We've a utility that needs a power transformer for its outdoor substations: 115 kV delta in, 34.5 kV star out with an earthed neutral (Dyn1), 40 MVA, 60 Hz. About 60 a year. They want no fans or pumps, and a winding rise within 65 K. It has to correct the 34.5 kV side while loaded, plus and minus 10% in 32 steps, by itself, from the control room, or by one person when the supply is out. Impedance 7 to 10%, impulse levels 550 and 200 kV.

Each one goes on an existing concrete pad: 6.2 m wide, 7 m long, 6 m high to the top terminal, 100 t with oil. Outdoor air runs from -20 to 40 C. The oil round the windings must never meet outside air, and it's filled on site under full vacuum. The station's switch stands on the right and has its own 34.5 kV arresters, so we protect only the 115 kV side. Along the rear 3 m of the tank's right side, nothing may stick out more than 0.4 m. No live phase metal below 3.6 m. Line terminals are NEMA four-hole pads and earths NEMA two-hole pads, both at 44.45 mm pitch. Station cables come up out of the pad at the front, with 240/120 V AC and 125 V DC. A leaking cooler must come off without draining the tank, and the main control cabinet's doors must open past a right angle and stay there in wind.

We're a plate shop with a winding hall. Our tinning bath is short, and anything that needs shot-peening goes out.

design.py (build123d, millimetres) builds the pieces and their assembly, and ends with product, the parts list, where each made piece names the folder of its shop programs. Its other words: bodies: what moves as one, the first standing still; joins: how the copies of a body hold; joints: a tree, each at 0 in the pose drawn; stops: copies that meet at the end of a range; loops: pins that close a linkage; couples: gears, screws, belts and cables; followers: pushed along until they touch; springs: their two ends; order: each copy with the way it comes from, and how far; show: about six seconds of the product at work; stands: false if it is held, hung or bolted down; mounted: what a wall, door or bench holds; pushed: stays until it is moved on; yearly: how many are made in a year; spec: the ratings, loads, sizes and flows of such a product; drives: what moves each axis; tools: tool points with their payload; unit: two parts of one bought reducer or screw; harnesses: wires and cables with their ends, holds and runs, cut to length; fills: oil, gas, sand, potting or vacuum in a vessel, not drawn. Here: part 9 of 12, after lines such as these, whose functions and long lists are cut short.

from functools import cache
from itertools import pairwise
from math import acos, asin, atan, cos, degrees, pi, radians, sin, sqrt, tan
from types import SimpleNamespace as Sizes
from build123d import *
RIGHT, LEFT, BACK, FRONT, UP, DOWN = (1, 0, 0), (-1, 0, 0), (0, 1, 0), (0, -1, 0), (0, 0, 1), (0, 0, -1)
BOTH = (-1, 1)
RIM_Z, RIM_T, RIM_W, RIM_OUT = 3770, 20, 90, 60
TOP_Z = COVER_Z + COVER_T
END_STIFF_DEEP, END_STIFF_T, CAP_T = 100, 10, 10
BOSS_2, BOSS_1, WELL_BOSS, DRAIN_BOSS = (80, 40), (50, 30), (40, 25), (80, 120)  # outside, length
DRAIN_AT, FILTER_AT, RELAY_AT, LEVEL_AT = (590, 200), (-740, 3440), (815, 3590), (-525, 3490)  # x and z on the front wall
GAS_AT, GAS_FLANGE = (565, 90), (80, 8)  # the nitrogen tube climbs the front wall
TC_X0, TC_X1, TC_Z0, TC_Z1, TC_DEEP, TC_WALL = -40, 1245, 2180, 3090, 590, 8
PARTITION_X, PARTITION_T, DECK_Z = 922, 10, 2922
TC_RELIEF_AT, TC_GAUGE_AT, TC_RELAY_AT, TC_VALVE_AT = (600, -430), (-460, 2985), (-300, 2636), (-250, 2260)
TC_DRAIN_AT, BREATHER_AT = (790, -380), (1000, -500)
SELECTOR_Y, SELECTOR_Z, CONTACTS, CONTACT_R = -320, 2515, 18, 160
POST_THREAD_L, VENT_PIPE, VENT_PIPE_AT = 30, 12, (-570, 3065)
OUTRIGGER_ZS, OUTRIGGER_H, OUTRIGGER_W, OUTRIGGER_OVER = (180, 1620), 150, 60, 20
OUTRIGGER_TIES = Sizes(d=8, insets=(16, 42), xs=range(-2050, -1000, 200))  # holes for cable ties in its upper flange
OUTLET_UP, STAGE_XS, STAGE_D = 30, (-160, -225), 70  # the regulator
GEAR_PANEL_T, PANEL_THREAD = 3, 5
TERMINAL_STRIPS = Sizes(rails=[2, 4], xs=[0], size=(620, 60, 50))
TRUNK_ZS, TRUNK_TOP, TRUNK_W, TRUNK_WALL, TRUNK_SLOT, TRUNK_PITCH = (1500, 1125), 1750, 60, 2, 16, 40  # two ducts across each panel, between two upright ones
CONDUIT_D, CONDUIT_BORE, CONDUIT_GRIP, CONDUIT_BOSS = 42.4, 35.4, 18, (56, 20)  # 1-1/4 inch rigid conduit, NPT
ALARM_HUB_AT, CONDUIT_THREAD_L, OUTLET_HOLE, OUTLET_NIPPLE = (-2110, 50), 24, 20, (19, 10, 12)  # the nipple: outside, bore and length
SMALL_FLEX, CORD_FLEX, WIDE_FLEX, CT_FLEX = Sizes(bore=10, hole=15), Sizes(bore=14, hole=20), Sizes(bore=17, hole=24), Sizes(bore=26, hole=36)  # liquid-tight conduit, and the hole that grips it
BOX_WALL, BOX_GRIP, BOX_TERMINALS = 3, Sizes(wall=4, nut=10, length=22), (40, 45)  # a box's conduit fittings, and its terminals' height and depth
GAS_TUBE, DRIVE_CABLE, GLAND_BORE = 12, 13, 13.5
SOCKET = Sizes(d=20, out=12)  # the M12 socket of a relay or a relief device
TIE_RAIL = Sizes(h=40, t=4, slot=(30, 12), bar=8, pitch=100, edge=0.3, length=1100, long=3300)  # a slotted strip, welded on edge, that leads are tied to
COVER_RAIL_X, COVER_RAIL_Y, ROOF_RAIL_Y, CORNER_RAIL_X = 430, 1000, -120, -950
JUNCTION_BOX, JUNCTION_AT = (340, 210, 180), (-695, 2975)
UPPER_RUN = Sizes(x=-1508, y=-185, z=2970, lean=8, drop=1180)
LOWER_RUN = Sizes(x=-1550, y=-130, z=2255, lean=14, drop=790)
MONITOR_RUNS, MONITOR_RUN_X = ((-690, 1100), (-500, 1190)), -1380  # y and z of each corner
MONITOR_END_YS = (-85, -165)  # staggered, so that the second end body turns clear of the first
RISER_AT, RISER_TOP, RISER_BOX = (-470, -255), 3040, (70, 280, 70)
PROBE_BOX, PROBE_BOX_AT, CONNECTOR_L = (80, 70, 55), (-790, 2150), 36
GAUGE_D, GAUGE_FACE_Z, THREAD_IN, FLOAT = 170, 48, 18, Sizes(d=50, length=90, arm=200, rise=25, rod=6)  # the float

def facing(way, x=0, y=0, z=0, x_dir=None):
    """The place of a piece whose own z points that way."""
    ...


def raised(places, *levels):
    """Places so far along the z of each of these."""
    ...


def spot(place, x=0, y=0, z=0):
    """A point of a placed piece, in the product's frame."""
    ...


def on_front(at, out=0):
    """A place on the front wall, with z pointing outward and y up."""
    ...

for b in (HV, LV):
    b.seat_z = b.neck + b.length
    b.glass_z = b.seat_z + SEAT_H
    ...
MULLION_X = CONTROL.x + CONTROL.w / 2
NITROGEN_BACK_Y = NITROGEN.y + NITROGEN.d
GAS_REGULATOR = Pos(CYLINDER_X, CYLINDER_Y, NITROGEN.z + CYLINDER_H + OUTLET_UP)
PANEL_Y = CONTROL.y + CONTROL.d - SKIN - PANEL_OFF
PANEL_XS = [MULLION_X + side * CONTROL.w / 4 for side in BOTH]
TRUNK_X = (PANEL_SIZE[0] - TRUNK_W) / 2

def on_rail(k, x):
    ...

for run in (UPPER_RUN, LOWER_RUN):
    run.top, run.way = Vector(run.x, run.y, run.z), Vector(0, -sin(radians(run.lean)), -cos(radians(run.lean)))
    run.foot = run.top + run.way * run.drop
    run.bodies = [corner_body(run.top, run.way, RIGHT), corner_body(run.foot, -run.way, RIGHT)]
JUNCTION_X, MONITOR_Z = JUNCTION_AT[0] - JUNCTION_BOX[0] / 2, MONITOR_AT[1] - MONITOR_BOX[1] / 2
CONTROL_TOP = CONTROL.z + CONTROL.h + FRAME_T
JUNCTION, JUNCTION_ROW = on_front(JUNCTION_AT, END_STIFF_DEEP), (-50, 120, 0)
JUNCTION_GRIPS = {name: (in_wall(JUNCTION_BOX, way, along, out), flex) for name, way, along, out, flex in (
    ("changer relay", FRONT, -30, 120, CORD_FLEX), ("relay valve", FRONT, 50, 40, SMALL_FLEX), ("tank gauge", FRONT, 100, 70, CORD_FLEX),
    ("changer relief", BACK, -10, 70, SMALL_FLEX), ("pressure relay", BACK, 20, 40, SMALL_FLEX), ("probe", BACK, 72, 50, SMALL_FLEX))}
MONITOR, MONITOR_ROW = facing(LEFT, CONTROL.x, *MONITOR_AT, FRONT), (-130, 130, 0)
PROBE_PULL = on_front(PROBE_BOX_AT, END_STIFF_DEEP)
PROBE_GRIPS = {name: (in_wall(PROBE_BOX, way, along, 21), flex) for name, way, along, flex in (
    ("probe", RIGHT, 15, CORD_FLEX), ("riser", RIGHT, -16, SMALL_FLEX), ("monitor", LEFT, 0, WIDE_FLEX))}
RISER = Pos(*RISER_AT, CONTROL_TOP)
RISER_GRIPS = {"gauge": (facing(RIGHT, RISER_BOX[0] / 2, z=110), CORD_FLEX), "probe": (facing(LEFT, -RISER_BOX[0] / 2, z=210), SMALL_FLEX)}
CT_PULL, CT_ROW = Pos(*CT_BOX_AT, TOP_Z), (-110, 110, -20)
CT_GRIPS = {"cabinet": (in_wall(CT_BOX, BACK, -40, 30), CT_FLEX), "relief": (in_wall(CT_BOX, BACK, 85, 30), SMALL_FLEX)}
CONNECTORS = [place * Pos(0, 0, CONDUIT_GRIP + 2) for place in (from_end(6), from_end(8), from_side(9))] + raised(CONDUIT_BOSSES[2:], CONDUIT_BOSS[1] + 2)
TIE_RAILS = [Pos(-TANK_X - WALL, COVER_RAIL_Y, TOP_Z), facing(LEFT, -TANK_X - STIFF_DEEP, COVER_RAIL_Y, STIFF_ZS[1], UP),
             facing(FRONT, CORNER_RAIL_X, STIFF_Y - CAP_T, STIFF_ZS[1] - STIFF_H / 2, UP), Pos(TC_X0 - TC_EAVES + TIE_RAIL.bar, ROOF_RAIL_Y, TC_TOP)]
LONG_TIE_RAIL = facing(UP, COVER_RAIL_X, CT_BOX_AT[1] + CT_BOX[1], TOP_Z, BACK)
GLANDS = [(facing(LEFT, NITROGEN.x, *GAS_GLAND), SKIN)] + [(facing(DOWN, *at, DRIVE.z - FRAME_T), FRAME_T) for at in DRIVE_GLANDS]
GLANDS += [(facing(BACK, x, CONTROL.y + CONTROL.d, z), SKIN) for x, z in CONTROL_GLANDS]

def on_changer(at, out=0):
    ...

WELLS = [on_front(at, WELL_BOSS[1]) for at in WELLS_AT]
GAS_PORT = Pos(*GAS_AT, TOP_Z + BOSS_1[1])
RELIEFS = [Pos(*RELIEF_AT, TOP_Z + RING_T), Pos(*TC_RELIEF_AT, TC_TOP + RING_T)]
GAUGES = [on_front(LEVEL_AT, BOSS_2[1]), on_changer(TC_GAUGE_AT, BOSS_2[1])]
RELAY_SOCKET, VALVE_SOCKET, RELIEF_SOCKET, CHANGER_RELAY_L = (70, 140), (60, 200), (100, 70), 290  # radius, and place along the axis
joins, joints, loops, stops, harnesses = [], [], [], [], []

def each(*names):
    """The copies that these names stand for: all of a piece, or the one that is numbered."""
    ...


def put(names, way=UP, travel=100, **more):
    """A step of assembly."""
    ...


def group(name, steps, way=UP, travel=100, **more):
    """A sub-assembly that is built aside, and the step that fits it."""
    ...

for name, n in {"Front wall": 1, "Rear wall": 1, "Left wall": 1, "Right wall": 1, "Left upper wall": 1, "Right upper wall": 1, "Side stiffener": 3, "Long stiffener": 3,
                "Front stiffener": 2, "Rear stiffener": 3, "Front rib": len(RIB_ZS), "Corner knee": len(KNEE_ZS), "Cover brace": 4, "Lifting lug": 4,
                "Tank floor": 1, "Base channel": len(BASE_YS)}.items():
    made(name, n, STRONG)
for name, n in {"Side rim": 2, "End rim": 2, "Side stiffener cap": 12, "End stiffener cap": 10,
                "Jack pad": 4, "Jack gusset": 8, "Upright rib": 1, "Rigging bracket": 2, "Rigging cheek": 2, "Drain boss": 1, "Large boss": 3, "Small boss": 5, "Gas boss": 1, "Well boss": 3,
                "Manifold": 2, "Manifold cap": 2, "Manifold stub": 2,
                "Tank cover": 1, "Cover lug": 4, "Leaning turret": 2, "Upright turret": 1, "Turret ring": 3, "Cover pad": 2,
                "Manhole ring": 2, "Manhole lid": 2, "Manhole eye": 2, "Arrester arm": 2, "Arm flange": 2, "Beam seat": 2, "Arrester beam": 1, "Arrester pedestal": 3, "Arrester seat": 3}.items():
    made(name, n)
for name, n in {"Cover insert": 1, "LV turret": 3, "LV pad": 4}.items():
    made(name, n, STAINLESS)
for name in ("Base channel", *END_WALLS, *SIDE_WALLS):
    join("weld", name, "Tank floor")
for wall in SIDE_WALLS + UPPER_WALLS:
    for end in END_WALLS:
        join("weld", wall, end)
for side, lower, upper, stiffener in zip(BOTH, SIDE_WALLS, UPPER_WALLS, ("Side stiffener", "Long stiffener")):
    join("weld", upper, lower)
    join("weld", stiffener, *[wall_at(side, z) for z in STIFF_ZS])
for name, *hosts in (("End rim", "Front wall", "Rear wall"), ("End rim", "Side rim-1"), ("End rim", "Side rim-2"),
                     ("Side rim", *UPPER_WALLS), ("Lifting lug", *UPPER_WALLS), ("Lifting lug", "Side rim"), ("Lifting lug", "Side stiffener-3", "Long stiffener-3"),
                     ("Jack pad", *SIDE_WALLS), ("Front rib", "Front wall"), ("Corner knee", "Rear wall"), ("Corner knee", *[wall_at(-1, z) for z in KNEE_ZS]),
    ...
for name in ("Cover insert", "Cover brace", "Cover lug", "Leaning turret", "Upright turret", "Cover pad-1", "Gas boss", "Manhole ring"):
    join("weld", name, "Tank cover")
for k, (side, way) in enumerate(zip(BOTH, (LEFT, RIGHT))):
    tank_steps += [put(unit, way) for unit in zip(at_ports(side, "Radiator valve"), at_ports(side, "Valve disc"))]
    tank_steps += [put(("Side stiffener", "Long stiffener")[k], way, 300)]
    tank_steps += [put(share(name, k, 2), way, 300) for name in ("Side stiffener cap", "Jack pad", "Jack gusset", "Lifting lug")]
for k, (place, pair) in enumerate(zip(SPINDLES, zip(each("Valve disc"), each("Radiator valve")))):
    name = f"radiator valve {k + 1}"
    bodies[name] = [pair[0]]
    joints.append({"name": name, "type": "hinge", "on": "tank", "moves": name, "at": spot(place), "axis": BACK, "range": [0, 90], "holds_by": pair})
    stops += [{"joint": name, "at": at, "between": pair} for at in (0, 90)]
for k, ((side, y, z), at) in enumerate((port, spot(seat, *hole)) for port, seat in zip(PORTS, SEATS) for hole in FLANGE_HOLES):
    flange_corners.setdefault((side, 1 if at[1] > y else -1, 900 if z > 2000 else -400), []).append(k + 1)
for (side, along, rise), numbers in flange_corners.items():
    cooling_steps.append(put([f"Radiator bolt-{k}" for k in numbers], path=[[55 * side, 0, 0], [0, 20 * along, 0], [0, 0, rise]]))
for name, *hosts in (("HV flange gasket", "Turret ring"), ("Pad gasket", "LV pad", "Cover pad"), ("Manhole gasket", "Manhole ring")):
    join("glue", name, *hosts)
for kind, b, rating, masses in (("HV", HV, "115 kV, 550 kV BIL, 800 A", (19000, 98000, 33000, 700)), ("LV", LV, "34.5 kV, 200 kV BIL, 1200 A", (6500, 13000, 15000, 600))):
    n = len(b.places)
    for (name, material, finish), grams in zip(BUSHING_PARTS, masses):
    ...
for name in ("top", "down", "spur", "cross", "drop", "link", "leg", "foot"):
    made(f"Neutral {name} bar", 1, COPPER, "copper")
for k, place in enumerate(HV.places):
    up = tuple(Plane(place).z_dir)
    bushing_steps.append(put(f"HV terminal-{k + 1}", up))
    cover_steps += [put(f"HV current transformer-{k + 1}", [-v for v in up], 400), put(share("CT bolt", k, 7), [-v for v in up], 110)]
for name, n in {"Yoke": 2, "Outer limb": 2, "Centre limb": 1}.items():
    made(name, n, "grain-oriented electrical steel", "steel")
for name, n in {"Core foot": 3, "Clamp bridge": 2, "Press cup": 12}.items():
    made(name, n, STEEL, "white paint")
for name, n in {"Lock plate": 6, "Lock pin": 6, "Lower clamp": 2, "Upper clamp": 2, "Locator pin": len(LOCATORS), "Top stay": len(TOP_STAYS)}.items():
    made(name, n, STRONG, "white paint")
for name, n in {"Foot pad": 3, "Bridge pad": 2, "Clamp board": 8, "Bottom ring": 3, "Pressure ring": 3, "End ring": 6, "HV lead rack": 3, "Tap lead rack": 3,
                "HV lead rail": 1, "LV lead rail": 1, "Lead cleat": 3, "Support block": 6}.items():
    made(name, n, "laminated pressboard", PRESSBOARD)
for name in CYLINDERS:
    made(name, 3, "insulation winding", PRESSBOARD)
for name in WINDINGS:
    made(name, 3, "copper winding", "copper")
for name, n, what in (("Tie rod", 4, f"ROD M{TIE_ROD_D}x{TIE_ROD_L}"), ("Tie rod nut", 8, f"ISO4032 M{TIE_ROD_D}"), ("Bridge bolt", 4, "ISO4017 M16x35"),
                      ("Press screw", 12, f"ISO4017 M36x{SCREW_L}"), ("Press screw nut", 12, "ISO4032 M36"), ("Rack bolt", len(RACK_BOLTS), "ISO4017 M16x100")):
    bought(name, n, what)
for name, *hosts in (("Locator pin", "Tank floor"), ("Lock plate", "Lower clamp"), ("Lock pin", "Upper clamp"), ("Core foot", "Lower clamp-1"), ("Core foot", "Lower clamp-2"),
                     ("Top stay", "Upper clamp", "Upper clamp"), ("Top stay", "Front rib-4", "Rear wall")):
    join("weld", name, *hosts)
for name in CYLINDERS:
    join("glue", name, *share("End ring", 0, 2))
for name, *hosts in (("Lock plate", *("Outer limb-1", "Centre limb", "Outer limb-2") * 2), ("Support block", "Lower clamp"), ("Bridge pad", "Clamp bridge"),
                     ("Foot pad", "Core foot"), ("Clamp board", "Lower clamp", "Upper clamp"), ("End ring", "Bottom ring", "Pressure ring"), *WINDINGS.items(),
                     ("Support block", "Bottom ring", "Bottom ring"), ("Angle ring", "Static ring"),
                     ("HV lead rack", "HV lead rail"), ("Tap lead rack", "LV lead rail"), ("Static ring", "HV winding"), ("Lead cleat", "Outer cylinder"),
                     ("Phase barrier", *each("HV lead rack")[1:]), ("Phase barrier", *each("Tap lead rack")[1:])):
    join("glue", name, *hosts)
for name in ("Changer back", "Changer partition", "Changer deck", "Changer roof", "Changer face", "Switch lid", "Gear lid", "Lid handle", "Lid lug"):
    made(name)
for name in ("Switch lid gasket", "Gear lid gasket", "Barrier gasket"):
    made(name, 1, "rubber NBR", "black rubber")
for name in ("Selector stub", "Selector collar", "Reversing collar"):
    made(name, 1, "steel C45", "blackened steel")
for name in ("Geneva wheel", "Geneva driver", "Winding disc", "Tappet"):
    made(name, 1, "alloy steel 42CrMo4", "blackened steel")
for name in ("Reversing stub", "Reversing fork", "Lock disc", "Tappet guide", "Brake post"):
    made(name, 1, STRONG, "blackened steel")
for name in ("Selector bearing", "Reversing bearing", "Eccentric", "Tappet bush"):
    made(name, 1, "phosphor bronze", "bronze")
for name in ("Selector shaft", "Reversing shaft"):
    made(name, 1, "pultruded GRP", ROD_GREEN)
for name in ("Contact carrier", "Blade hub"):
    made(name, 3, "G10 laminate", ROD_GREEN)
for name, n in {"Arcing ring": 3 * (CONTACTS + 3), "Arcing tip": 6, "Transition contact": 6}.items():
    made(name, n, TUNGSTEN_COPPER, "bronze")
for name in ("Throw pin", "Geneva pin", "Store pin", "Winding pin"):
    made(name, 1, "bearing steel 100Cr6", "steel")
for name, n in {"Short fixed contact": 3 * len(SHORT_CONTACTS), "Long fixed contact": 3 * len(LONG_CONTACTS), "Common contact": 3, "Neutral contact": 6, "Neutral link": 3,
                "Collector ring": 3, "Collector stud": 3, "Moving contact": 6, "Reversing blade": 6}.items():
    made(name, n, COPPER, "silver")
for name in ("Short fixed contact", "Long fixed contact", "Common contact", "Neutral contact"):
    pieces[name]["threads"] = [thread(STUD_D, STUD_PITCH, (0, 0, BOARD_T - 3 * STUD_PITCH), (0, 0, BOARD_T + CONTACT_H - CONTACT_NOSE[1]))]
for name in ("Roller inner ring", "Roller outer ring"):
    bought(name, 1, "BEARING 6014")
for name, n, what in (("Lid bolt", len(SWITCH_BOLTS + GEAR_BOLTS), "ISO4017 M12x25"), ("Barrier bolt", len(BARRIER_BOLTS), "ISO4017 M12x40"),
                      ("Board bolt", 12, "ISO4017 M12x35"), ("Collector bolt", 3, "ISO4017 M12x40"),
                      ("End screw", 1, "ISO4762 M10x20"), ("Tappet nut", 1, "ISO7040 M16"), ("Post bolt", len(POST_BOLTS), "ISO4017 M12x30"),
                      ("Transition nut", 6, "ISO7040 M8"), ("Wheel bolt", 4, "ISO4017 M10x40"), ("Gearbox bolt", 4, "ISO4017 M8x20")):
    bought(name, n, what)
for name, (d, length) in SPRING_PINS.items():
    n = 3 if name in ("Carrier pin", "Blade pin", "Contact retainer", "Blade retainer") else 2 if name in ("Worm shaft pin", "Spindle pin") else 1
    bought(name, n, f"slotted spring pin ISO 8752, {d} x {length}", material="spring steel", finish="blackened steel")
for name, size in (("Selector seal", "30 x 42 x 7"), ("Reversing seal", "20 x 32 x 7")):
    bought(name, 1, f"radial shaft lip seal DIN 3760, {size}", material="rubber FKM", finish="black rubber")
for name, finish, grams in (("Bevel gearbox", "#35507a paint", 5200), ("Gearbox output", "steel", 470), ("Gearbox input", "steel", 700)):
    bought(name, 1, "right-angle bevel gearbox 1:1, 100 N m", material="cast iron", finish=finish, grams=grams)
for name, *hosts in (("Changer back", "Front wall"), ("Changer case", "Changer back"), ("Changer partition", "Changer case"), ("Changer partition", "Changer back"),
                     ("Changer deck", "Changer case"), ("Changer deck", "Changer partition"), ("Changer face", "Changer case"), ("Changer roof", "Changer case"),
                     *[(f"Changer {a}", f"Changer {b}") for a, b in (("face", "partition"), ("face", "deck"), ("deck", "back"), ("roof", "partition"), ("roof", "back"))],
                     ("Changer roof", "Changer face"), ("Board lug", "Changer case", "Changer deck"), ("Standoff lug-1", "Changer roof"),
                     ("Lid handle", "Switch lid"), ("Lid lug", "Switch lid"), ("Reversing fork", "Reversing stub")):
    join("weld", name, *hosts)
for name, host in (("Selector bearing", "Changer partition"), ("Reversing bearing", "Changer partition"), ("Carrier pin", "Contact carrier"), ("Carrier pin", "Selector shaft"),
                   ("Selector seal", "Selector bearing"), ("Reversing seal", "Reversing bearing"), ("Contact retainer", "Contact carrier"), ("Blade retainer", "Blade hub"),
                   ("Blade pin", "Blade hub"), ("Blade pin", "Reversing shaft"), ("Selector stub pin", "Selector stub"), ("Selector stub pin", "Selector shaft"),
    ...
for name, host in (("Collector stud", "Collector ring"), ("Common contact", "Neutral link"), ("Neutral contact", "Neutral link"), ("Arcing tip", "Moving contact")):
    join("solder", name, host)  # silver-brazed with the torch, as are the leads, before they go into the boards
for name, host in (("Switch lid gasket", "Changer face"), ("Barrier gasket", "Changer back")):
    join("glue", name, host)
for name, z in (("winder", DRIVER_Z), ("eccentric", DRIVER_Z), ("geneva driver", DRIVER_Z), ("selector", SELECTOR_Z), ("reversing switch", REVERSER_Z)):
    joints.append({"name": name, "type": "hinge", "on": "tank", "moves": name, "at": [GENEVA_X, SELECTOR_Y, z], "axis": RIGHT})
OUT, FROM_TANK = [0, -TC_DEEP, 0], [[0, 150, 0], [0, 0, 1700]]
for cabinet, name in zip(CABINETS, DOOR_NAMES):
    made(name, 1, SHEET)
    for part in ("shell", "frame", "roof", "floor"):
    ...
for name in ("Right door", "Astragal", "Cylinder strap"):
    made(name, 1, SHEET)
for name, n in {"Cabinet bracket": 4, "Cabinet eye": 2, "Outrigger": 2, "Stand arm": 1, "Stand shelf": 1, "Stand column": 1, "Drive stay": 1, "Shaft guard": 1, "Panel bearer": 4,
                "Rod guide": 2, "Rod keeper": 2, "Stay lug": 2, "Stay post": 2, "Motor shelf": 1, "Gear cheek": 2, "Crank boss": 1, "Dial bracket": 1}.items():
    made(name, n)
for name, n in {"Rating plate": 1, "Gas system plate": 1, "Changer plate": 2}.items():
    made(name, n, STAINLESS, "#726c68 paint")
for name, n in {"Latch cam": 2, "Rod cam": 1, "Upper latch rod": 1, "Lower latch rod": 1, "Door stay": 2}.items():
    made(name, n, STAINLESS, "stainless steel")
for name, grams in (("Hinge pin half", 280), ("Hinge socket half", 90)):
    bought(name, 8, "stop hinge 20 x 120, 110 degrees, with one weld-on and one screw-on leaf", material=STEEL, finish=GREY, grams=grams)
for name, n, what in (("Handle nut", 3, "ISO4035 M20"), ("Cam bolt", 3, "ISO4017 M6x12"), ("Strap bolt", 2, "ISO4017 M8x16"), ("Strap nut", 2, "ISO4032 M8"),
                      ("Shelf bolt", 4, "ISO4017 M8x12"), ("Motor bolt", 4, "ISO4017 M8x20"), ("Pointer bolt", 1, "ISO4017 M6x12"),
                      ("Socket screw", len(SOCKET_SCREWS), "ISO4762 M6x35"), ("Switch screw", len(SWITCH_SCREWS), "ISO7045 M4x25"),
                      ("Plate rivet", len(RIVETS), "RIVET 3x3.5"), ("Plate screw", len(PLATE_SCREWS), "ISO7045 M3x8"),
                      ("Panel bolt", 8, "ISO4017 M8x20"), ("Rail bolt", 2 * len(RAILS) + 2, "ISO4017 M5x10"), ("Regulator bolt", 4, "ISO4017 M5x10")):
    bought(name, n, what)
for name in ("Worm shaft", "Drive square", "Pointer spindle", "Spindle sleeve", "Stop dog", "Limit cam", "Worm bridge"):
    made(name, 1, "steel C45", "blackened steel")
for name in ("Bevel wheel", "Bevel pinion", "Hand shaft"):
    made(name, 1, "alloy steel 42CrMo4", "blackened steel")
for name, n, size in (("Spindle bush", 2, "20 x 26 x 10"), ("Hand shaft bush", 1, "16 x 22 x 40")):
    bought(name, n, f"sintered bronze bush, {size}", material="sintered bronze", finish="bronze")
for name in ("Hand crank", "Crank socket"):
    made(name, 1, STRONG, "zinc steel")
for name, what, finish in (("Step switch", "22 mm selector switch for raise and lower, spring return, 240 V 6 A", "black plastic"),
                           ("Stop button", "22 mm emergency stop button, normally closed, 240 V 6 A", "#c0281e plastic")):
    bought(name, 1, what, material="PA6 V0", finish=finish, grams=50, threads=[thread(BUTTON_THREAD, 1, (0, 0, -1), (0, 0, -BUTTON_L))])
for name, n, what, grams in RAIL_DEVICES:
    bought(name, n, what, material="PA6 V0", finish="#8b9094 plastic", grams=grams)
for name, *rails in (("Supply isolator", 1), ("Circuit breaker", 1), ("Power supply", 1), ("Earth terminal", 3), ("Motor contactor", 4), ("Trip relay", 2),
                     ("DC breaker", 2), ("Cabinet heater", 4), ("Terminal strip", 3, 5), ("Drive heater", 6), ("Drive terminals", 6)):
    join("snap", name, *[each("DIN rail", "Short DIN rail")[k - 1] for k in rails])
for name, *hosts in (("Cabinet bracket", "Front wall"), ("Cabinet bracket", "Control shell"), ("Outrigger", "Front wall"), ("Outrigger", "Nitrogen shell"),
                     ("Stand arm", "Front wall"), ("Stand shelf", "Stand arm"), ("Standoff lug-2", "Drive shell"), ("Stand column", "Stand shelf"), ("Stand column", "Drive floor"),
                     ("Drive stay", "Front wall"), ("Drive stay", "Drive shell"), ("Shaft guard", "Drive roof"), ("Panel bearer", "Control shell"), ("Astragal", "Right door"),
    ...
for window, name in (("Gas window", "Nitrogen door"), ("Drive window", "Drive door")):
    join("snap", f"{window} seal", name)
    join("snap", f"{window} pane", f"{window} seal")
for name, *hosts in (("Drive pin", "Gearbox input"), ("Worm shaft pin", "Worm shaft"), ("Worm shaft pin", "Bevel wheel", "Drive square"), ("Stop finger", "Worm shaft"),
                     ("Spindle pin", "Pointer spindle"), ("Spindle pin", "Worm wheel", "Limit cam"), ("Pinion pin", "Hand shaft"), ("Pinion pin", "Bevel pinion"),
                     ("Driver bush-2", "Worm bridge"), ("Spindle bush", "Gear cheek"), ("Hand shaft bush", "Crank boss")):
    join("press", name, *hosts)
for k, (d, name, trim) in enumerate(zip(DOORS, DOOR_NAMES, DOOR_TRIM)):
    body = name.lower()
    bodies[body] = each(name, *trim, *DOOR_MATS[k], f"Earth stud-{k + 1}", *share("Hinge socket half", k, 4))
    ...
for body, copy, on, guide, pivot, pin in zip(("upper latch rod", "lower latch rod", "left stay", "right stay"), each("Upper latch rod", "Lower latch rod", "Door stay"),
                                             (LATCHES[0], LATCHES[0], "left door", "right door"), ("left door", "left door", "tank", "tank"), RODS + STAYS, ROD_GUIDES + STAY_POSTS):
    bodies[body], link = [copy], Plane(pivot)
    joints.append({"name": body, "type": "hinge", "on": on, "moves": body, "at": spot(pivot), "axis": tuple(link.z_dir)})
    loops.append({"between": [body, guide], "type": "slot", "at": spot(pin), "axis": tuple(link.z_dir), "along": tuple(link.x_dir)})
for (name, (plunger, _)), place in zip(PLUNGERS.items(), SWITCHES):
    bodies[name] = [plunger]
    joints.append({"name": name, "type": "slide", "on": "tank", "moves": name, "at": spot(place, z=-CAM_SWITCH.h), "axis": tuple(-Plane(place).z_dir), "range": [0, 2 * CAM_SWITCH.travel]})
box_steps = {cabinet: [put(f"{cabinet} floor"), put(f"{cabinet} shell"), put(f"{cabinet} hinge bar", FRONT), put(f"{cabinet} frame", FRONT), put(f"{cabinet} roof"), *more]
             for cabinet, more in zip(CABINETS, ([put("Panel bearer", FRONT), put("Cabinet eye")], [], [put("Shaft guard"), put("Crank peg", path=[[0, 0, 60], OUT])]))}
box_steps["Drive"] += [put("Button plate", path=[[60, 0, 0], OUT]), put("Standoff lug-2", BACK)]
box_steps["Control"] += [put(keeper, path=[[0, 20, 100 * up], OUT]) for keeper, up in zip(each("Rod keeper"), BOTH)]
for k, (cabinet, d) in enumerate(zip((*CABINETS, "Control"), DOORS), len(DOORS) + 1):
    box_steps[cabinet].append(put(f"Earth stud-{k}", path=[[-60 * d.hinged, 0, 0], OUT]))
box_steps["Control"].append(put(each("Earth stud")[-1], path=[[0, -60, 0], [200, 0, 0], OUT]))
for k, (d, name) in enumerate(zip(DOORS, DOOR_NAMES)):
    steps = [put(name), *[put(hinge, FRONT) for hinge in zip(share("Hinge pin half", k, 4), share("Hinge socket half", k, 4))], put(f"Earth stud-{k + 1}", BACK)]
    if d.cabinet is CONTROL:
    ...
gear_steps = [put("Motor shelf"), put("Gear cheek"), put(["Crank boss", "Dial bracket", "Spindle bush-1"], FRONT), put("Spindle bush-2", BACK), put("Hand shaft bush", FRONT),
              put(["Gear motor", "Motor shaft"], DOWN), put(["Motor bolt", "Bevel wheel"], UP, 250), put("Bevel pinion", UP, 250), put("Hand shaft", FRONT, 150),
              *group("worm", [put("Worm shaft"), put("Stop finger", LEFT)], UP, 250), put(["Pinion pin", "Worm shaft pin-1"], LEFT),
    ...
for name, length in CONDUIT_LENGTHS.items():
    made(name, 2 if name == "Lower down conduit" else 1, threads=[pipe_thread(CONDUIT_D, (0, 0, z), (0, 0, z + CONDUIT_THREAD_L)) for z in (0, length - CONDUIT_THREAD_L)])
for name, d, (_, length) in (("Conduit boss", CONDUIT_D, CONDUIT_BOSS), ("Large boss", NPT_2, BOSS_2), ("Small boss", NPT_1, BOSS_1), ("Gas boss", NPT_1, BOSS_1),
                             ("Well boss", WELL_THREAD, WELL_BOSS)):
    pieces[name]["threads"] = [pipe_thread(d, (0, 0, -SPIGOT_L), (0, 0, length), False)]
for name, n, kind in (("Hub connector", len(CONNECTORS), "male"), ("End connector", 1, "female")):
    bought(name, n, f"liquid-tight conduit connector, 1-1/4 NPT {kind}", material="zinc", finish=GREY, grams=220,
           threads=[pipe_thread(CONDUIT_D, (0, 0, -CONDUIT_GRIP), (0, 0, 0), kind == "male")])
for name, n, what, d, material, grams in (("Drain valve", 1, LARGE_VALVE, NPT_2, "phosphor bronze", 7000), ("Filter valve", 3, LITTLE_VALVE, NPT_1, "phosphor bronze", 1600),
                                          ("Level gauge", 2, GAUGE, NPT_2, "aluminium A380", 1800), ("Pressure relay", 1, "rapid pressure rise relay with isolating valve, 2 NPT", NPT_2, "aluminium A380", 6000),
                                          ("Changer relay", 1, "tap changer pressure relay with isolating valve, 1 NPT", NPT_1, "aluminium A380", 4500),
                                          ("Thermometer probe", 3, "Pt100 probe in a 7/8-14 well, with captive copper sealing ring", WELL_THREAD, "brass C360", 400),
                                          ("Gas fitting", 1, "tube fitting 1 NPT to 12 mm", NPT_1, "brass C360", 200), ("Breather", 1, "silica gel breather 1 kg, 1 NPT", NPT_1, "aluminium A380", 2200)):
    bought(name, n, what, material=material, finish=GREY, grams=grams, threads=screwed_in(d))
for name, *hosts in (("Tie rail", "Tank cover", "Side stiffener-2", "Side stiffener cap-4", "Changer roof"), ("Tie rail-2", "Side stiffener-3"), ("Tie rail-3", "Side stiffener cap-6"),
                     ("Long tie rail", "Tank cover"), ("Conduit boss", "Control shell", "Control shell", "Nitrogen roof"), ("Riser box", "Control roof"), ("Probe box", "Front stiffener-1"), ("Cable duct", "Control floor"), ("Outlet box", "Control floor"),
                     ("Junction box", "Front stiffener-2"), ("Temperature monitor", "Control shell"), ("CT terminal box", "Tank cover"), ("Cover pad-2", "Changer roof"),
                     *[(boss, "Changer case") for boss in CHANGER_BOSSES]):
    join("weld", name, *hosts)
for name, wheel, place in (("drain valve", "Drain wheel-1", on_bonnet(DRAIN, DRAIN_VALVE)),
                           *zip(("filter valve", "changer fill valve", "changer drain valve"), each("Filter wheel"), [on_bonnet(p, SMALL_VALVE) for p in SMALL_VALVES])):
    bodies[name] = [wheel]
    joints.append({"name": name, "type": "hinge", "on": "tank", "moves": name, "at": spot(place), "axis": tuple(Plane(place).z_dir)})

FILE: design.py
fitting_steps = [put(["Upper cross conduit", "Upper entry conduit", "Lower entry conduit"], LEFT, 25),
                 *group("upper conduit run", [put("Upper down conduit"), put("Conduit body-1", -UPPER_RUN.way), put("Conduit union", UPPER_RUN.way),
                                              put("Conduit body-2", UPPER_RUN.way)], LEFT, 500)]
fitting_steps += [put(name, way, 25) for name, way in (("Conduit body-4", LEFT), ("Lower down conduit-1", -LOWER_RUN.way), ("Conduit body-3", -LOWER_RUN.way),
                                                       ("Lower cross conduit", RIGHT), ("Conduit body-5", RIGHT), ("Lower down conduit-2", BACK), ("End connector", BACK))]
fitting_steps.append(put(["Temperature monitor", "Monitor window"], LEFT))
for size, k in (("Short", 8), ("Long", 6)):
    fitting_steps += [put(f"{size} monitor drop", DOWN, 25), put(f"Conduit body-{k}", DOWN, 25), put(f"{size} monitor conduit", BACK, 25), put(f"Conduit body-{k + 1}", BACK, 25)]
fitting_steps += [put("Riser conduit", UP, 25), *group("riser head", [put("Conduit body-10"), put("Hub connector-3", BACK)], UP, 25), put("Hub connector-4", UP, 25)]
for cabinet, first, last, way, inward in (("Nitrogen", 0, 1, LEFT, [70, 0, 0]), ("Drive", 1, 3, DOWN, [0, 0, 70]), ("Control", 3, 5, BACK, [-60, -200, 0])):
    box_steps[cabinet] += [put(each("Cable gland")[first:last], way), put(each("Gland nut")[first:last], path=[[-20 * v for v in way], inward, OUT])]
box_steps["Control"].append(put("Cable duct", DOWN))
fitting_steps.append(put(each("Hub connector")[:2], RIGHT, 25))
gauge_steps = [put("Relief device"), put("Relief bolt", UP, 45), put(["Drain valve", "Drain wheel"], FRONT),
               *[put([f"Filter valve-{k + 1}", f"Filter wheel-{k + 1}"], way, 25) for k, way in enumerate((FRONT, LEFT, DOWN))],
               *[put([f"Level gauge-{k + 1}", f"Gauge face-{k + 1}"], path=[Vector(way) * 0.75 * FLOAT.arm, [0, 0, -FLOAT.rise], Vector(way) * FLOAT.arm])
                 for k, way in enumerate((FRONT, LEFT))],
               put("Pressure relay", path=[[0, -25, 0], [-100, 0, 0], OUT]), put("Thermometer probe", FRONT, 180), put("Gas fitting", UP, 25),
               put("Changer relay", LEFT, 25), put("Breather", DOWN, 25)]

# ---------------------------------------------------------------- wiring
# Supplies and what they feed
#   115 kV, 201 A: station jumpers, HV terminals (arresters in parallel), stems, line leads, windings, delta links.
#   34.5 kV, 669 A: LV terminals, stems, line leads, windings, reversing blades, regulating winding, tap lead, feed-through, fixed contact, fingers,
#       collector ring, star lead, neutral bushing, earth bar, earth pad.
#   240 and 120 V AC, 20 A, by the left duct: isolator, breakers, then contactors and motor with its brake; heaters; outlets; lamp, 24 V supply and regulator.
#       The contactors' coils lie behind the stop button, the crank interlock, the limit switches and each other's break contact.
#   125 V DC, 5 A, by the left duct: terminals, breaker, trip relays, monitor; gauges, relays, relief devices and gas alarms are its inputs.
#       Trips and alarms pass to the station by the same cable.
#   5 A from the current transformers: cover box, lower conduit, terminals, and by the left duct to the station's protection.
#   120 V from the station's voltage transformer, and remote raise and lower, by the right duct: terminals, regulator, contactors.
STANDS_OUT = {"ferrule": 5, "screw": 2, "ring M6": 11, "ring M10": 11, "ring M12": 11, "M12 4": 40, "M12 power 4": 46, "M17 4": 52}  # from a socket or face to the free lead
WIRE_D = {6: 4.8, 16: 7, 70: 13, 120: 17, 185: 20, 300: 25}  # across, by section
PE = "PE"


def xyz(point):
    return [round(v, 2) for v in Vector(point)]


def way_of(place):
    return Plane(place).z_dir


def rounded(corners, r):
    """The points and the length of a way that is bent round each corner with radius r, or with as much as there is room for."""
    legs = [b - a for a, b in pairwise(corners)]
    points, length = [], sum(leg.length for leg in legs)
    for k, (corner, (before, after)) in enumerate(zip(corners[1:], pairwise(legs))):
        u, v, half = before.normalized(), after.normalized(), radians(before.get_angle(after)) / 2
        if half > 0.01:
            cut = min(r * tan(half), before.length * (0.9 if k == 0 else 0.48), after.length * (0.9 if k == len(legs) - 2 else 0.48))
            points += [corner - u * cut, corner + (v - u).normalized() * cut * tan(half / 2), corner + v * cut]
            length -= 2 * cut * (1 - half / tan(half))
    return points, length


class Harness:
    """Its ends and holds have names. A run lists them in turn, with the corners that the fitter leads it round between them."""

    def __init__(self, name, after):
        self.ends, self.holds, self.runs, self.wires, self.cables, self.pins, self.at = {}, {}, [], [], [], {}, {}
        harnesses.append({"name": name, "after": after, "ends": self.ends, "holds": self.holds, "runs": self.runs, "wires": self.wires, "cables": self.cables})

    def end(self, key, on, by, at, out, nets, **more):
        """nets: the net on each pin, as a list from pin 1 or by the pins' marks."""
        self.ends[key] = {"on": on, "by": by, "at": xyz(at), "out": xyz(out), **more}
        self.pins[key] = {net: str(pin) for pin, net in (nets.items() if isinstance(nets, dict) else enumerate(nets, 1)) if net}
        self.at[key] = Vector(at) + Vector(out).normalized() * STANDS_OUT.get(by, 0)
        return key

    def lug(self, key, on, size, bolt, out, net, wire, beside=0.6, **more):
        """A ring lug round a bolt or stud, on the face at z = 0 of that place. Its barrel begins beside the hole, and the wire lies on the face."""
        self.end(key, on, f"ring M{size}", Vector(spot(bolt)) + Vector(out).normalized() * beside * size, Vector(out).normalized(), [net], row=xyz(way_of(bolt)), **more)
        self.at[key] += way_of(bolt) * (WIRE_D[int(wire.split()[0])] / 2)
        return key

    def plug(self, key, on, by, socket, nets):
        return self.end(key, on, by, spot(socket), way_of(socket), nets, row=xyz(Plane(socket).x_dir), keyed="a label on the lead, which reaches only its own unit")

    def clamps(self, key, on, out, pins, by="ferrule", **more):
        """An end in screw terminals. pins: the net and the place of each mark."""
        middle = sum((Vector(at) for _, at in pins.values()), Vector()) / len(pins)
        return self.end(key, on, by, middle, out, {mark: net for mark, (net, _) in pins.items()}, pins={str(mark): xyz(at) for mark, (_, at) in pins.items()}, **more)

    def goes_on(self, key, at, out, nets):
        """Where a lead leaves for the station."""
        self.ends[key], self.at[key], self.pins[key] = {"by": "open", "at": xyz(at), "out": xyz(out)}, Vector(at), {net: net for net in nets}
        return key

    def hold(self, key, at, along, **how):
        self.holds[key], self.at[key] = {**how, "at": xyz(at), "along": xyz(along)}, Vector(at)
        return key

    def grip(self, key, by, place, z):
        return self.hold(key, spot(place, z=z), way_of(place), by=by)

    def off(self, key, distance):
        """A point straight out from an end, or along a hold."""
        here = self.ends.get(key) or self.holds[key]
        return self.at[key] + Vector(*here.get("out") or here["along"]).normalized() * distance

    def run(self, via, r, slack=0, **how):
        """A run that keeps its own shape, cut to the length of its way. Without r it is dressed by hand, or lies in a duct."""
        listed, corners = [via[0]], []
        for item in via[1:]:
            if isinstance(item, str):
                points, length = rounded([self.at[listed[-1]], *corners, self.at[item]], r) if r else (corners, 0)
                listed, corners = [*listed, round(length + slack), *map(xyz, points), item], []
            else:
                corners.append(Vector(item))
        self.runs.append({"via": listed, **how})

    def dress(self, *via, **how):
        self.run(via, 0, dressed=True, **how)

    def hang(self, *via, r, **how):
        self.run(via, r, **how)

    def wire(self, size, amps, *keys, nets=None):
        """A wire for each net that these ends share, from one to the next."""
        for a, b in pairwise(keys):
            for net in (net for net in self.pins[a] if net in self.pins[b] and net in (nets or [net])):
                ends = [f"{key}.{self.pins[key][net]}" for key in (a, b)]
                self.wires.append([net, *ends, f"{size.split()[0]} mm2 green-yellow" + " flex" * ("flex" in size)] if net == PE else [net, *ends, size, *[amps] * bool(amps)])

    def cable(self, kind, amps, a, b, **more):
        """A cable with a numbered core for each net that its two ends share."""
        cores = [[net, pin, self.pins[b][net], *(["green-yellow"] if net == PE else ["black", amps])] for net, pin in self.pins[a].items() if net in self.pins[b]]
        self.cables.append({"kind": kind, "from": a, "to": b, "cores": cores, **more})


class Terminals:
    """A row of terminals, with two clamps on each side of each. Like nets in a row are bridged, and its earth terminals grip the rail."""

    def __init__(self, copy, place, high, depths, ways):
        """ways: the net at each place along the row."""
        self.copy, self.place, self.high = copy, place, high
        self.free = [(number, net, x, side, depth) for number, (x, net) in enumerate(ways, 1) for side in BOTH for depth in depths]

    def land(self, h, key, side, nets, near=None):
        """Ends a harness's wires in free clamps, above (1) or below (-1). A net that has several terminals takes the one nearest to the harness's own net."""
        near = next(x for net in nets if net not in ("P", PE) for _, other, x, *_ in self.free if other == net) if near is None else near
        pins = {}
        for net in nets:
            clamp = min((c for c in self.free if (c[1], c[3]) == (net, side)), key=lambda c: abs(c[2] - near))
            self.free.remove(clamp)
            pins[clamp[0]] = net, spot(self.place, clamp[2], side * self.high / 2, clamp[4])
        return h.clamps(key, self.copy, Plane(self.place).y_dir * side, pins)


def row_of(start, pitch, *nets):
    return [(start + k * pitch, net) for k, net in enumerate(nets)]


def flexible(colour, flex):
    return f"{colour} conduit {flex.bore}"


# The terminals. P and M are the 125 V behind its breaker; a current transformer's two nets bear its bushing's name
CT_NAMES = ("H1", "H2", "H3", "X0", "X1", "X2", "X3")
CT_NETS = {name: [f"{name}_S1", f"{name}_S2"] for name in CT_NAMES}
TO_STATION = {"X1_S1": "X1_MONITOR", "X2_S1": "X2_REGULATOR"}  # these two pass through the monitor and the regulator on their way
STATION_CTS = [TO_STATION.get(net, net) for nets in CT_NETS.values() for net in nets]
ALARMS = ["TANK_LEVEL", "RELAY_VALVE", "CHANGER_LEVEL", "GAS", "WARM"]
TRIPS = ["TANK_PRESSURE", "CHANGER_TRIP", "TANK_RELIEF", "HOT"]
SUPPLY, OUTLET, STATION_DC = ["L1", "L2", "N"], ["OUTLET_L", "OUTLET_N"], ["BATTERY_P", "BATTERY_M", "TRIP_IN", "TRIP_OUT"]
VOLTAGE, ORDERS, MOTOR_NETS = ["VT_L", "VT_N"], ["PERMIT", "RAISE", "LOWER"], ["MOTOR_COMMON", "MOTOR_RAISE", "MOTOR_LOWER"]
DRIVE_NETS = [*ORDERS, "HOLD", "RAISE_OK", "LOWER_OK", "CONTROL_L", "HEAT_1", "HEAT_2"]
RTD = {k: [f"RTD{k}_{wire}" for wire in ("A", "B", "C", "SCREEN")] for k in (1, 2, 3)}
STRIP_PITCH, BOX_PITCH, STRIP_CLAMPS, BOX_CLAMPS = 8, 6, (15, 29), (20, 35)
LEFT_STRIP, RIGHT_STRIP = (Terminals(copy, on_rail(rail, 0), TERMINAL_STRIPS.size[1], STRIP_CLAMPS, ways) for copy, rail, ways in zip(each("Terminal strip"), TERMINAL_STRIPS.rails, (
    row_of(-304, STRIP_PITCH, *OUTLET, PE) + row_of(-232, STRIP_PITCH, *TO_STATION, *STATION_CTS, PE)
    + row_of(-48, STRIP_PITCH, "P", "TANK_RELIEF", PE, "P", *TRIPS[:2], *ALARMS[:2], PE, "P", *ALARMS[2:], "HOT", "M", PE, *STATION_DC, PE) + row_of(228, STRIP_PITCH, *SUPPLY, PE),
    row_of(-304, STRIP_PITCH, PE) + row_of(-128, STRIP_PITCH, *VOLTAGE, PE) + row_of(-8, STRIP_PITCH, *OUTLET, PE) + row_of(104, STRIP_PITCH, *DRIVE_NETS, PE) + row_of(228, STRIP_PITCH, *MOTOR_NETS, PE))))
JUNCTION_NETS = {"changer relay": ["P", "CHANGER_TRIP", PE], "changer relief": ["P", "CHANGER_TRIP", PE], "pressure relay": ["P", "TANK_PRESSURE", PE],
                 "relay valve": ["P", "RELAY_VALVE", PE], "probe": RTD[2], "tank gauge": ["P", "TANK_LEVEL", PE]}
JUNCTION_XS = {name: place.position.X for name, (place, _) in JUNCTION_GRIPS.items()}
JUNCTION_STRIP = Terminals("Junction box-1", JUNCTION * Pos(0, JUNCTION_ROW[2], 0), BOX_TERMINALS[0], BOX_CLAMPS,
                           [way for name, nets in JUNCTION_NETS.items() for way in row_of(JUNCTION_XS[name] - BOX_PITCH, BOX_PITCH, *nets)])
GAS_NETS, MONITOR_NETS = ["P", "GAS", PE], ["P", "M", "GAS", "WARM", "HOT", PE]
MONITOR_STRIP = Terminals("Temperature monitor-1", MONITOR * Pos(0, MONITOR_ROW[2], 0), BOX_TERMINALS[0], BOX_CLAMPS,
                          row_of(-120, BOX_PITCH, *GAS_NETS, "M", "WARM", "HOT", "X1_S1", "X1_MONITOR") + row_of(0, BOX_PITCH, *RTD[2]) + row_of(45, BOX_PITCH, *RTD[1]) + row_of(90, BOX_PITCH, *RTD[3]))

CT_STRIP = Terminals("CT terminal box-1", CT_PULL * Pos(0, CT_ROW[2], 0), BOX_TERMINALS[0], BOX_CLAMPS,
                     row_of(-100, STRIP_PITCH, *[net for nets in CT_NETS.values() for net in nets]) + row_of(77, STRIP_PITCH, "P", "TANK_RELIEF", PE))
SIGNAL, CT_WIRE, RTD_CABLE, SIGNAL_AMPS, CT_AMPS, RTD_AMPS = "1.5 mm2 blue", "4 mm2 brown", "3x0.25 screened cable", 0.1, 5, 0.002

# The panels' ducts. Each harness has its lane in them: so far toward the door, and so far up or to the right
UPRIGHTS = [x + side * TRUNK_X for x in PANEL_XS for side in BOTH]
TRUNK_Y = PANEL_Y - GEAR_PANEL_T - TRUNK_W / 2


def in_ducts(h, lane, upright, keys, inlets=()):
    """Lays the runs from these ends through the nearest slots, along the ducts, and down one upright duct, by whose top or side these holds come in."""
    links, stops = {}, {z: {upright} for z in TRUNK_ZS}

    def link(a, b):
        links.setdefault(a, []).append(b)
        links.setdefault(b, []).append(a)

    def place(node, rise=0):
        return Vector(node[0] + lane[1] * (node[0] in UPRIGHTS), TRUNK_Y - lane[0], node[1] + (rise or lane[1]))

    for key in keys:
        at, up = h.at[key], h.ends[key]["out"][2]
        level, middle = min((z for z in TRUNK_ZS if (z - at.Z) * up > 0), key=lambda z: abs(z - at.Z)), PANEL_XS[at.X > MULLION_X]
        x = middle + TRUNK_PITCH * round((at.X - middle) / TRUNK_PITCH)
        stops[level] |= {x, *UPRIGHTS[1:3] * (at.X > MULLION_X)}
        link(key, (x, level))
    for z, xs in stops.items():
        for a, b in pairwise(sorted(xs)):
            link((a, z), (b, z))
    for node in [*inlets, *[(upright, TRUNK_ZS[1])] * (len(stops[TRUNK_ZS[1]]) > 1)]:
        link((upright, TRUNK_ZS[0]), node)
    gaps = [{(x, z) for x in UPRIGHTS[1:3]} for z in TRUNK_ZS if UPRIGHTS[2] in stops[z]]
    names = {node: node if isinstance(node, str) else h.hold(f"duct {k}", place(node), RIGHT) for k, (node, others) in enumerate(links.items())
             if isinstance(node, str) or len(others) > 2 or any(node in gap for gap in gaps)}
    for start in names:
        while links[start]:
            way = [start]
            while len(way) == 1 or way[-1] not in names:
                way.append(links[way[-1]].pop())
                links[way[-1]].remove(way[-2])
            via, inside = [names[start]], 0
            for a, b in pairwise(way):
                key, node = (a, b) if isinstance(a, str) else (b, a)
                if key in keys:  # straight out of its terminal, and straight through its slot
                    up, gap = h.ends[key]["out"][2], abs(h.at[key].Z - node[1]) - TRUNK_W / 2
                    via += [h.off(key, gap / 3), place(node, -up * (TRUNK_W / 2 + gap / 4))][::1 if key is a else -1]
                else:
                    inside += ((h.at[key] if key in inlets else place(key)) - place(node)).length
                via.append(names.get(b) or place(b))
            outside = sum((h.at[key] - place(node)).length for key, node in (way[:2], way[:-3:-1]) if key in keys)
            if set(way) in gaps:
                h.dress(*via, cover="spiral")
            elif inside > outside:
                h.run(via, 0, **{"in": each("Wiring duct")[h.at[via[0]].X > MULLION_X]})
            else:
                h.dress(*via)


def duct_top(h, upright, lane):
    """The mouth of an upright duct, where a bundle's sleeve ends."""
    return h.hold("duct mouth", (upright + lane[1], TRUNK_Y - lane[0], TRUNK_TOP - TRUNK_SLOT), UP)


def rail_tie(h, k, slot, side, d):
    """A tie through a slot of a tie rail, round a lead of diameter d that lies on one side of it."""
    t, copy, rail = TIE_RAIL, each("Tie rail", "Long tie rail")[k], [*TIE_RAILS, LONG_TIE_RAIL][k]
    return h.hold(f"tie {k + 1} {slot + 1}", spot(rail, (slot + 0.5) * t.pitch, side * (t.t + d) / 2, t.h - t.bar - min(d / 4, t.bar) + t.bar / 2), Plane(rail).x_dir, tie=copy)


def into_junction(h, name):
    """A lead's grip in the junction box, and its last run to the terminals."""
    place, nets = JUNCTION_GRIPS[name][0], JUNCTION_NETS[name]
    grip = h.grip(f"{name} grip", "Junction box-1", JUNCTION * place, BOX_GRIP.nut)
    end = JUNCTION_STRIP.land(h, f"{name} terminals", round(way_of(place).Y), nets, JUNCTION_XS[name])
    return grip, end, (grip, h.off(grip, -BOX_GRIP.length - BOX_GRIP.nut), h.off(end, BOX_GRIP.length), end)


def contact_lead(name, on, socket, nets):
    """Starts the lead of an alarm or trip contact: common on pin 1, make on pin 2, earth on pin 4."""
    h = Harness(name, "Breather-1")
    h.plug("plug", on, "M12 power 4", socket, {1: nets[0], 2: nets[1], 4: PE})
    return h


# Gauges, relays and relief devices: three wires each in liquid-tight conduit, with a plug at the device. Leads that enter from below hang in a drip loop
GAUGE_SOCKETS = [place * facing(FRONT, 0, -GAUGE_D / 2 - 35, 30) for place in GAUGES]
RELIEF_SOCKETS = [place * facing(RIGHT, RELIEF_SOCKET[0] + SOCKET.out, z=RELIEF_SOCKET[1]) for place in RELIEFS]
CHANGER_RELAY = on_changer(TC_RELAY_AT, BOSS_1[1])
for name, on, socket, colour, r, corners in (
        ("tank gauge", "Level gauge-1", GAUGE_SOCKETS[0], "black", 150, [(-525, -70, 3290), (-500, -150, 3220), (-475, -145, 3130), (-490, -135, 2900), (-490, -150, 2770), (-595, -170, 2770)]),
        ("changer relay", "Changer relay-1", CHANGER_RELAY * Pos(0, 0, CHANGER_RELAY_L), "black", 200, [(-620, -300, 2636), (-725, -220, 2750)]),
        ("relay valve", "Changer relay-1", CHANGER_RELAY * facing(FRONT, 0, -VALVE_SOCKET[0] - SOCKET.out, VALVE_SOCKET[1]), "grey", 150,
         [(-270, -300, 2470), (-350, -200, 2360), (-500, -140, 2390), (-520, -130, 2560), (-645, -140, 2770)]),
        ("changer relief", "Relief device-2", RELIEF_SOCKETS[1], "grey", 60, [(830, -430, 3194), (830, ROOF_RAIL_Y - 10, 3132)]),
        ("pressure relay", "Pressure relay-1", on_front(RELAY_AT, BOSS_2[1]) * facing(FRONT, 0, -RELAY_SOCKET[0] - SOCKET.out, RELAY_SOCKET[1]), "grey", 100,
         [(RELAY_AT[0], -180, 3350), (RELAY_AT[0], ROOF_RAIL_Y + 10, 3132)])):
    h = contact_lead(f"{name.capitalize()} lead", on, socket, JUNCTION_NETS[name])
    grip, end, inside = into_junction(h, name)
    if name in ("changer relief", "pressure relay"):  # along the tap changer's roof, and across to the top of the box
        side = 1 if name == "pressure relay" else -1
        x, y, _ = h.at[grip]
        corners += [*[rail_tie(h, 3, slot, side, SMALL_FLEX.hole) for slot in (7, 4, 1)], (-150, ROOF_RAIL_Y + 10 * side, 3132), (-280, y - 10, 3150), (x, y, 3160)]
    h.hang("plug", *corners, grip, r=r, cover=flexible(colour, JUNCTION_GRIPS[name][1]))
    h.dress(*inside)
    h.wire(SIGNAL, SIGNAL_AMPS, "plug", end)

h = contact_lead("Tank relief lead", "Relief device-1", RELIEF_SOCKETS[0], ["P", "TANK_RELIEF"])
grip, end = h.grip("grip", "CT terminal box-1", CT_PULL * CT_GRIPS["relief"][0], BOX_GRIP.nut), CT_STRIP.land(h, "terminals", 1, ["P", "TANK_RELIEF", PE])
ties = [rail_tie(h, 4, slot, 1, SMALL_FLEX.hole) for slot in range(31, 0, -6)]
h.hang("plug", h.off("plug", 70), (COVER_RAIL_X + 40, 4100, TOP_Z + 50), h.off(ties[0], 170), *ties, grip, r=60, cover=flexible("grey", SMALL_FLEX))
h.dress(grip, h.off(grip, -50), h.off(end, 40), end)
h.wire(SIGNAL, SIGNAL_AMPS, "plug", end)

# The tap changer's gauge is wired down the riser, straight into the cabinet
h, lane, nets = contact_lead("Changer gauge lead", "Level gauge-2", GAUGE_SOCKETS[1], ["P", "CHANGER_LEVEL"]), (12, -16), ["P", "CHANGER_LEVEL", PE]
grip, mouth = h.grip("grip", "Riser box-1", RISER * RISER_GRIPS["gauge"][0], BOX_GRIP.nut), duct_top(h, UPRIGHTS[1], lane)
h.hang("plug", h.off("plug", 90), (-240, -440, 2650), (-160, -490, 2400), (-150, -500, 2200), (-250, -400, 2040), h.off(grip, 90), grip,
       r=200, cover=flexible("black", CORD_FLEX))
h.hang(grip, (*RISER_AT, h.at[grip].Z), (*RISER_AT, CONTROL_TOP - 50), h.off(mouth, 80), mouth, r=25, cover="sleeve")
in_ducts(h, lane, UPRIGHTS[1], [LEFT_STRIP.land(h, "terminals", 1, nets)], [mouth])
h.wire(SIGNAL, SIGNAL_AMPS, "plug", "terminals")

# The Pt100 probes: three screened wires each, earthed at the monitor only. Two run unbroken to it through the probe box and the long monitor conduit
PROBE_SOCKETS = raised(WELLS, 50)
h = Harness("Middle probe lead", "Breather-1")
h.plug("plug", "Thermometer probe-2", "M12 4", PROBE_SOCKETS[1], RTD[2])
grip, end, inside = into_junction(h, "probe")
h.hang("plug", h.off("plug", 130), h.off(grip, 130), grip, r=100, cover=flexible("grey", SMALL_FLEX))
h.hang(*inside, r=40)
h.cable(RTD_CABLE, RTD_AMPS, "plug", end)


def up_to_monitor(k):
    """The corners of a monitor conduit, from its connector into the monitor."""
    (y, z), end_y = MONITOR_RUNS[k], MONITOR_END_YS[k]
    return [(MONITOR_RUN_X, end_y, z), (MONITOR_RUN_X, y, z), (MONITOR_RUN_X, y, MONITOR_Z + CONDUIT_THREAD_L)]


def beside(run, down, d):
    """A point behind a sloping conduit, where a lead of diameter d lies against it."""
    return run.top + run.way * down + (Vector(RIGHT) * sin(radians(30)) + Vector(RIGHT).cross(run.way) * cos(radians(30))) * (CONDUIT_D + d) / 2


h = Harness("Outer probe leads", "Breather-1")
for k in (1, 3):
    h.plug(f"plug {k}", f"Thermometer probe-{k}", "M12 4", PROBE_SOCKETS[k - 1], RTD[k])
    h.cable(RTD_CABLE, RTD_AMPS, f"plug {k}", MONITOR_STRIP.land(h, f"terminals {k}", -1, RTD[k]))
head, foot = h.grip("riser head", "Hub connector-3", CONNECTORS[2], CONNECTOR_L / 2), h.grip("riser foot", "Riser box-1", RISER * RISER_GRIPS["probe"][0], BOX_GRIP.nut)
from_probe, from_riser, onward = (h.grip(name, "Probe box-1", PROBE_PULL * place, BOX_GRIP.nut) for name, (place, _) in PROBE_GRIPS.items())
joined, parted = h.hold("joined", h.off(onward, -30), LEFT), h.hold("parted", Vector(up_to_monitor(0)[-1]) + (0, 0, 10), UP)
hub = h.grip("hub", "Hub connector-1", CONNECTORS[0], CONNECTOR_L / 2)
ties = [h.hold(f"tie {down}", beside(LOWER_RUN, down, WIDE_FLEX.hole), LOWER_RUN.way, tie="Lower down conduit-1") for down in (260, 560)]
h.hang("plug 1", h.off("plug 1", 90), (-260, -330, 3260), (-270, -260, 3110), (-380, -125, RISER_TOP), h.off(head, 65), head, r=120, cover=flexible("black", WIDE_FLEX))
h.hang(head, (*RISER_AT, RISER_TOP), (*RISER_AT, h.at[foot].Z), foot, r=40)
h.hang(foot, h.off(foot, 70), h.off(from_riser, 80), from_riser, r=80, cover=flexible("grey", SMALL_FLEX))
h.hang("plug 3", h.off("plug 3", 110), (-660, -230, 2500), (-590, -190, 2270), h.off(from_probe, 90), from_probe, r=200, cover=flexible("black", CORD_FLEX))
for grip in (from_probe, from_riser):
    h.hang(grip, h.off(grip, -25), h.off(joined, -15), joined, r=40)
h.hang(joined, onward, r=40)
h.hang(onward, h.off(onward, 400), h.off(ties[0], -170), *ties, h.off(ties[1], 130), (-1250, -70, 1400), (-1080, -70, 1250), h.off(hub, 130), hub,
       r=100, cover=flexible("grey", WIDE_FLEX))
h.hang(hub, *up_to_monitor(0)[:2], parted, r=45)
for k in (1, 3):
    h.hang(parted, h.off(parted, 30), h.off(f"terminals {k}", 35), f"terminals {k}", r=40)

# Nitrogen: the regulator's alarm contacts are wired to the monitor, and its tube climbs to the port in the cover. Both are tied along the upper outrigger
OUTRIGGER_TOP, OUTRIGGER_EDGE = OUTRIGGER_ZS[1] + OUTRIGGER_H / 2, NITROGEN_BACK_Y + OUTRIGGER_W


def outrigger_ties(h, xs, inset, d):
    return [h.hold(f"outrigger {k + 1}", (x, OUTRIGGER_EDGE - inset, OUTRIGGER_TOP + d / 2), RIGHT, tie="Outrigger-2") for k, x in enumerate(xs)]


h = contact_lead("Gas alarm lead", "Gas regulator-1", GAS_REGULATOR * facing(BACK, STAGE_XS[1], 35), GAS_NETS)
roof, hub = h.grip("roof", "Hub connector-4", CONNECTORS[3], CONNECTOR_L / 2), h.grip("hub", "Hub connector-2", CONNECTORS[1], CONNECTOR_L / 2)
ties, end = outrigger_ties(h, OUTRIGGER_TIES.xs[1:4:2], sum(OUTRIGGER_TIES.insets) / 2, WIDE_FLEX.hole), MONITOR_STRIP.land(h, "terminals", -1, GAS_NETS)
h.dress("plug", h.off("plug", 15), (*ALARM_HUB_AT, 1480), roof)
h.hang(roof, h.off(roof, 130), h.off(ties[0], -130), *ties, h.off(ties[1], 130), (-1180, -60, 1560), (-1060, -150, 1330), h.off(hub, 130), hub, r=100, cover=flexible("grey", WIDE_FLEX))
h.hang(hub, *up_to_monitor(1), h.off(end, 40), end, r=30)
h.wire(SIGNAL, SIGNAL_AMPS, "plug", end)

h = Harness("Nitrogen tube", "Breather-1")
h.end("regulator", "Gas regulator-1", "fitting", spot(GAS_REGULATOR, STAGE_XS[1] - STAGE_D / 2), LEFT, [])
h.end("port", "Gas fitting-1", "fitting", spot(GAS_PORT, z=22), UP, [])
gland, ties = h.grip("gland", "Cable gland-1", GLANDS[0][0], 16), outrigger_ties(h, OUTRIGGER_TIES.xs[::5], 6, GAS_TUBE)
corner_ties = [rail_tie(h, 2, slot, -1, GAS_TUBE) for slot in (1, 9)]
roof_ties = [h.hold(f"roof {slot}", spot(TIE_RAILS[3], (slot + 0.5) * TIE_RAIL.pitch, 0, TIE_RAIL.h + GAS_TUBE / 2), RIGHT, tie="Tie rail-4") for slot in (0, 5)]
(x, y, _), z, over = h.at[corner_ties[0]], h.at[roof_ties[0]].Z, spot(GAS_PORT, z=80)[2]
mounts = [h.hold(f"mount {k}", (JUNCTION_AT[0] + aside, -END_STIFF_DEEP - GAS_TUBE / 2, z), RIGHT, by="glue", on="Front stiffener-2") for k, aside in enumerate((-100, 300), 1)]
on_wall = h.hold("mount 3", (GAS_AT[0], -GAS_TUBE / 2, RIM_Z - 250), UP, by="glue", on="Front wall-1")
h.hang("regulator", h.off("regulator", 35), h.off(gland, -66), gland, h.off(gland, 60), h.off(ties[0], -180), *ties, r=4 * GAS_TUBE)
h.hang(ties[1], (x, *xyz(h.at[ties[1]])[1:]), (x, y, h.at[ties[1]].Z + 100), *corner_ties, (x, y, z - 130), (x, h.at[mounts[0]].Y, z), *mounts,
       h.off(mounts[1], 130), h.off(roof_ties[0], -100), *roof_ties, (GAS_AT[0], ROOF_RAIL_Y, z), (GAS_AT[0], -GAS_TUBE / 2, z + 180), on_wall,
       h.off(on_wall, 60), (GAS_AT[0], -RIM_OUT - 15, RIM_Z - 50), (GAS_AT[0], -RIM_OUT - 15, over), (*GAS_AT, over), "port", r=10 * GAS_TUBE)
h.cables.append({"kind": "grey PA tube", "d": GAS_TUBE, "from": "regulator", "to": "port"})

h = Harness("Breather pipe", "Selector seal-1")  # in the gear chamber, up to the air over the tap changer's oil
x, y, z = PARTITION_X + PARTITION_T + VENT_PIPE / 2, VENT_PIPE_AT[0], VENT_PIPE_AT[1] - VENT_PIPE / 6
h.end("breather", "Breather-1", "fitting", (*BREATHER_AT, TC_Z0 - BOSS_1[1] + THREAD_IN), UP, [])
h.end("partition", "Changer partition-1", "fitting", (PARTITION_X + PARTITION_T, y, z), RIGHT, [])
mounts = [h.hold(f"mount {k}", (x, y, SELECTOR_Z + up), UP, by="glue", on="Changer partition-1") for k, up in enumerate((-100, 300), 1)]
h.hang("breather", h.off("breather", 50), h.off(mounts[0], -70), mounts[0], r=4 * VENT_PIPE, slack=15)
h.hang(*mounts, h.off(mounts[-1], 60), (x + 70, y, z - 90), (x + 70, y, z), "partition", r=4 * VENT_PIPE)
h.cables.append({"kind": "PA tube", "d": VENT_PIPE, "from": "breather", "to": "partition"})
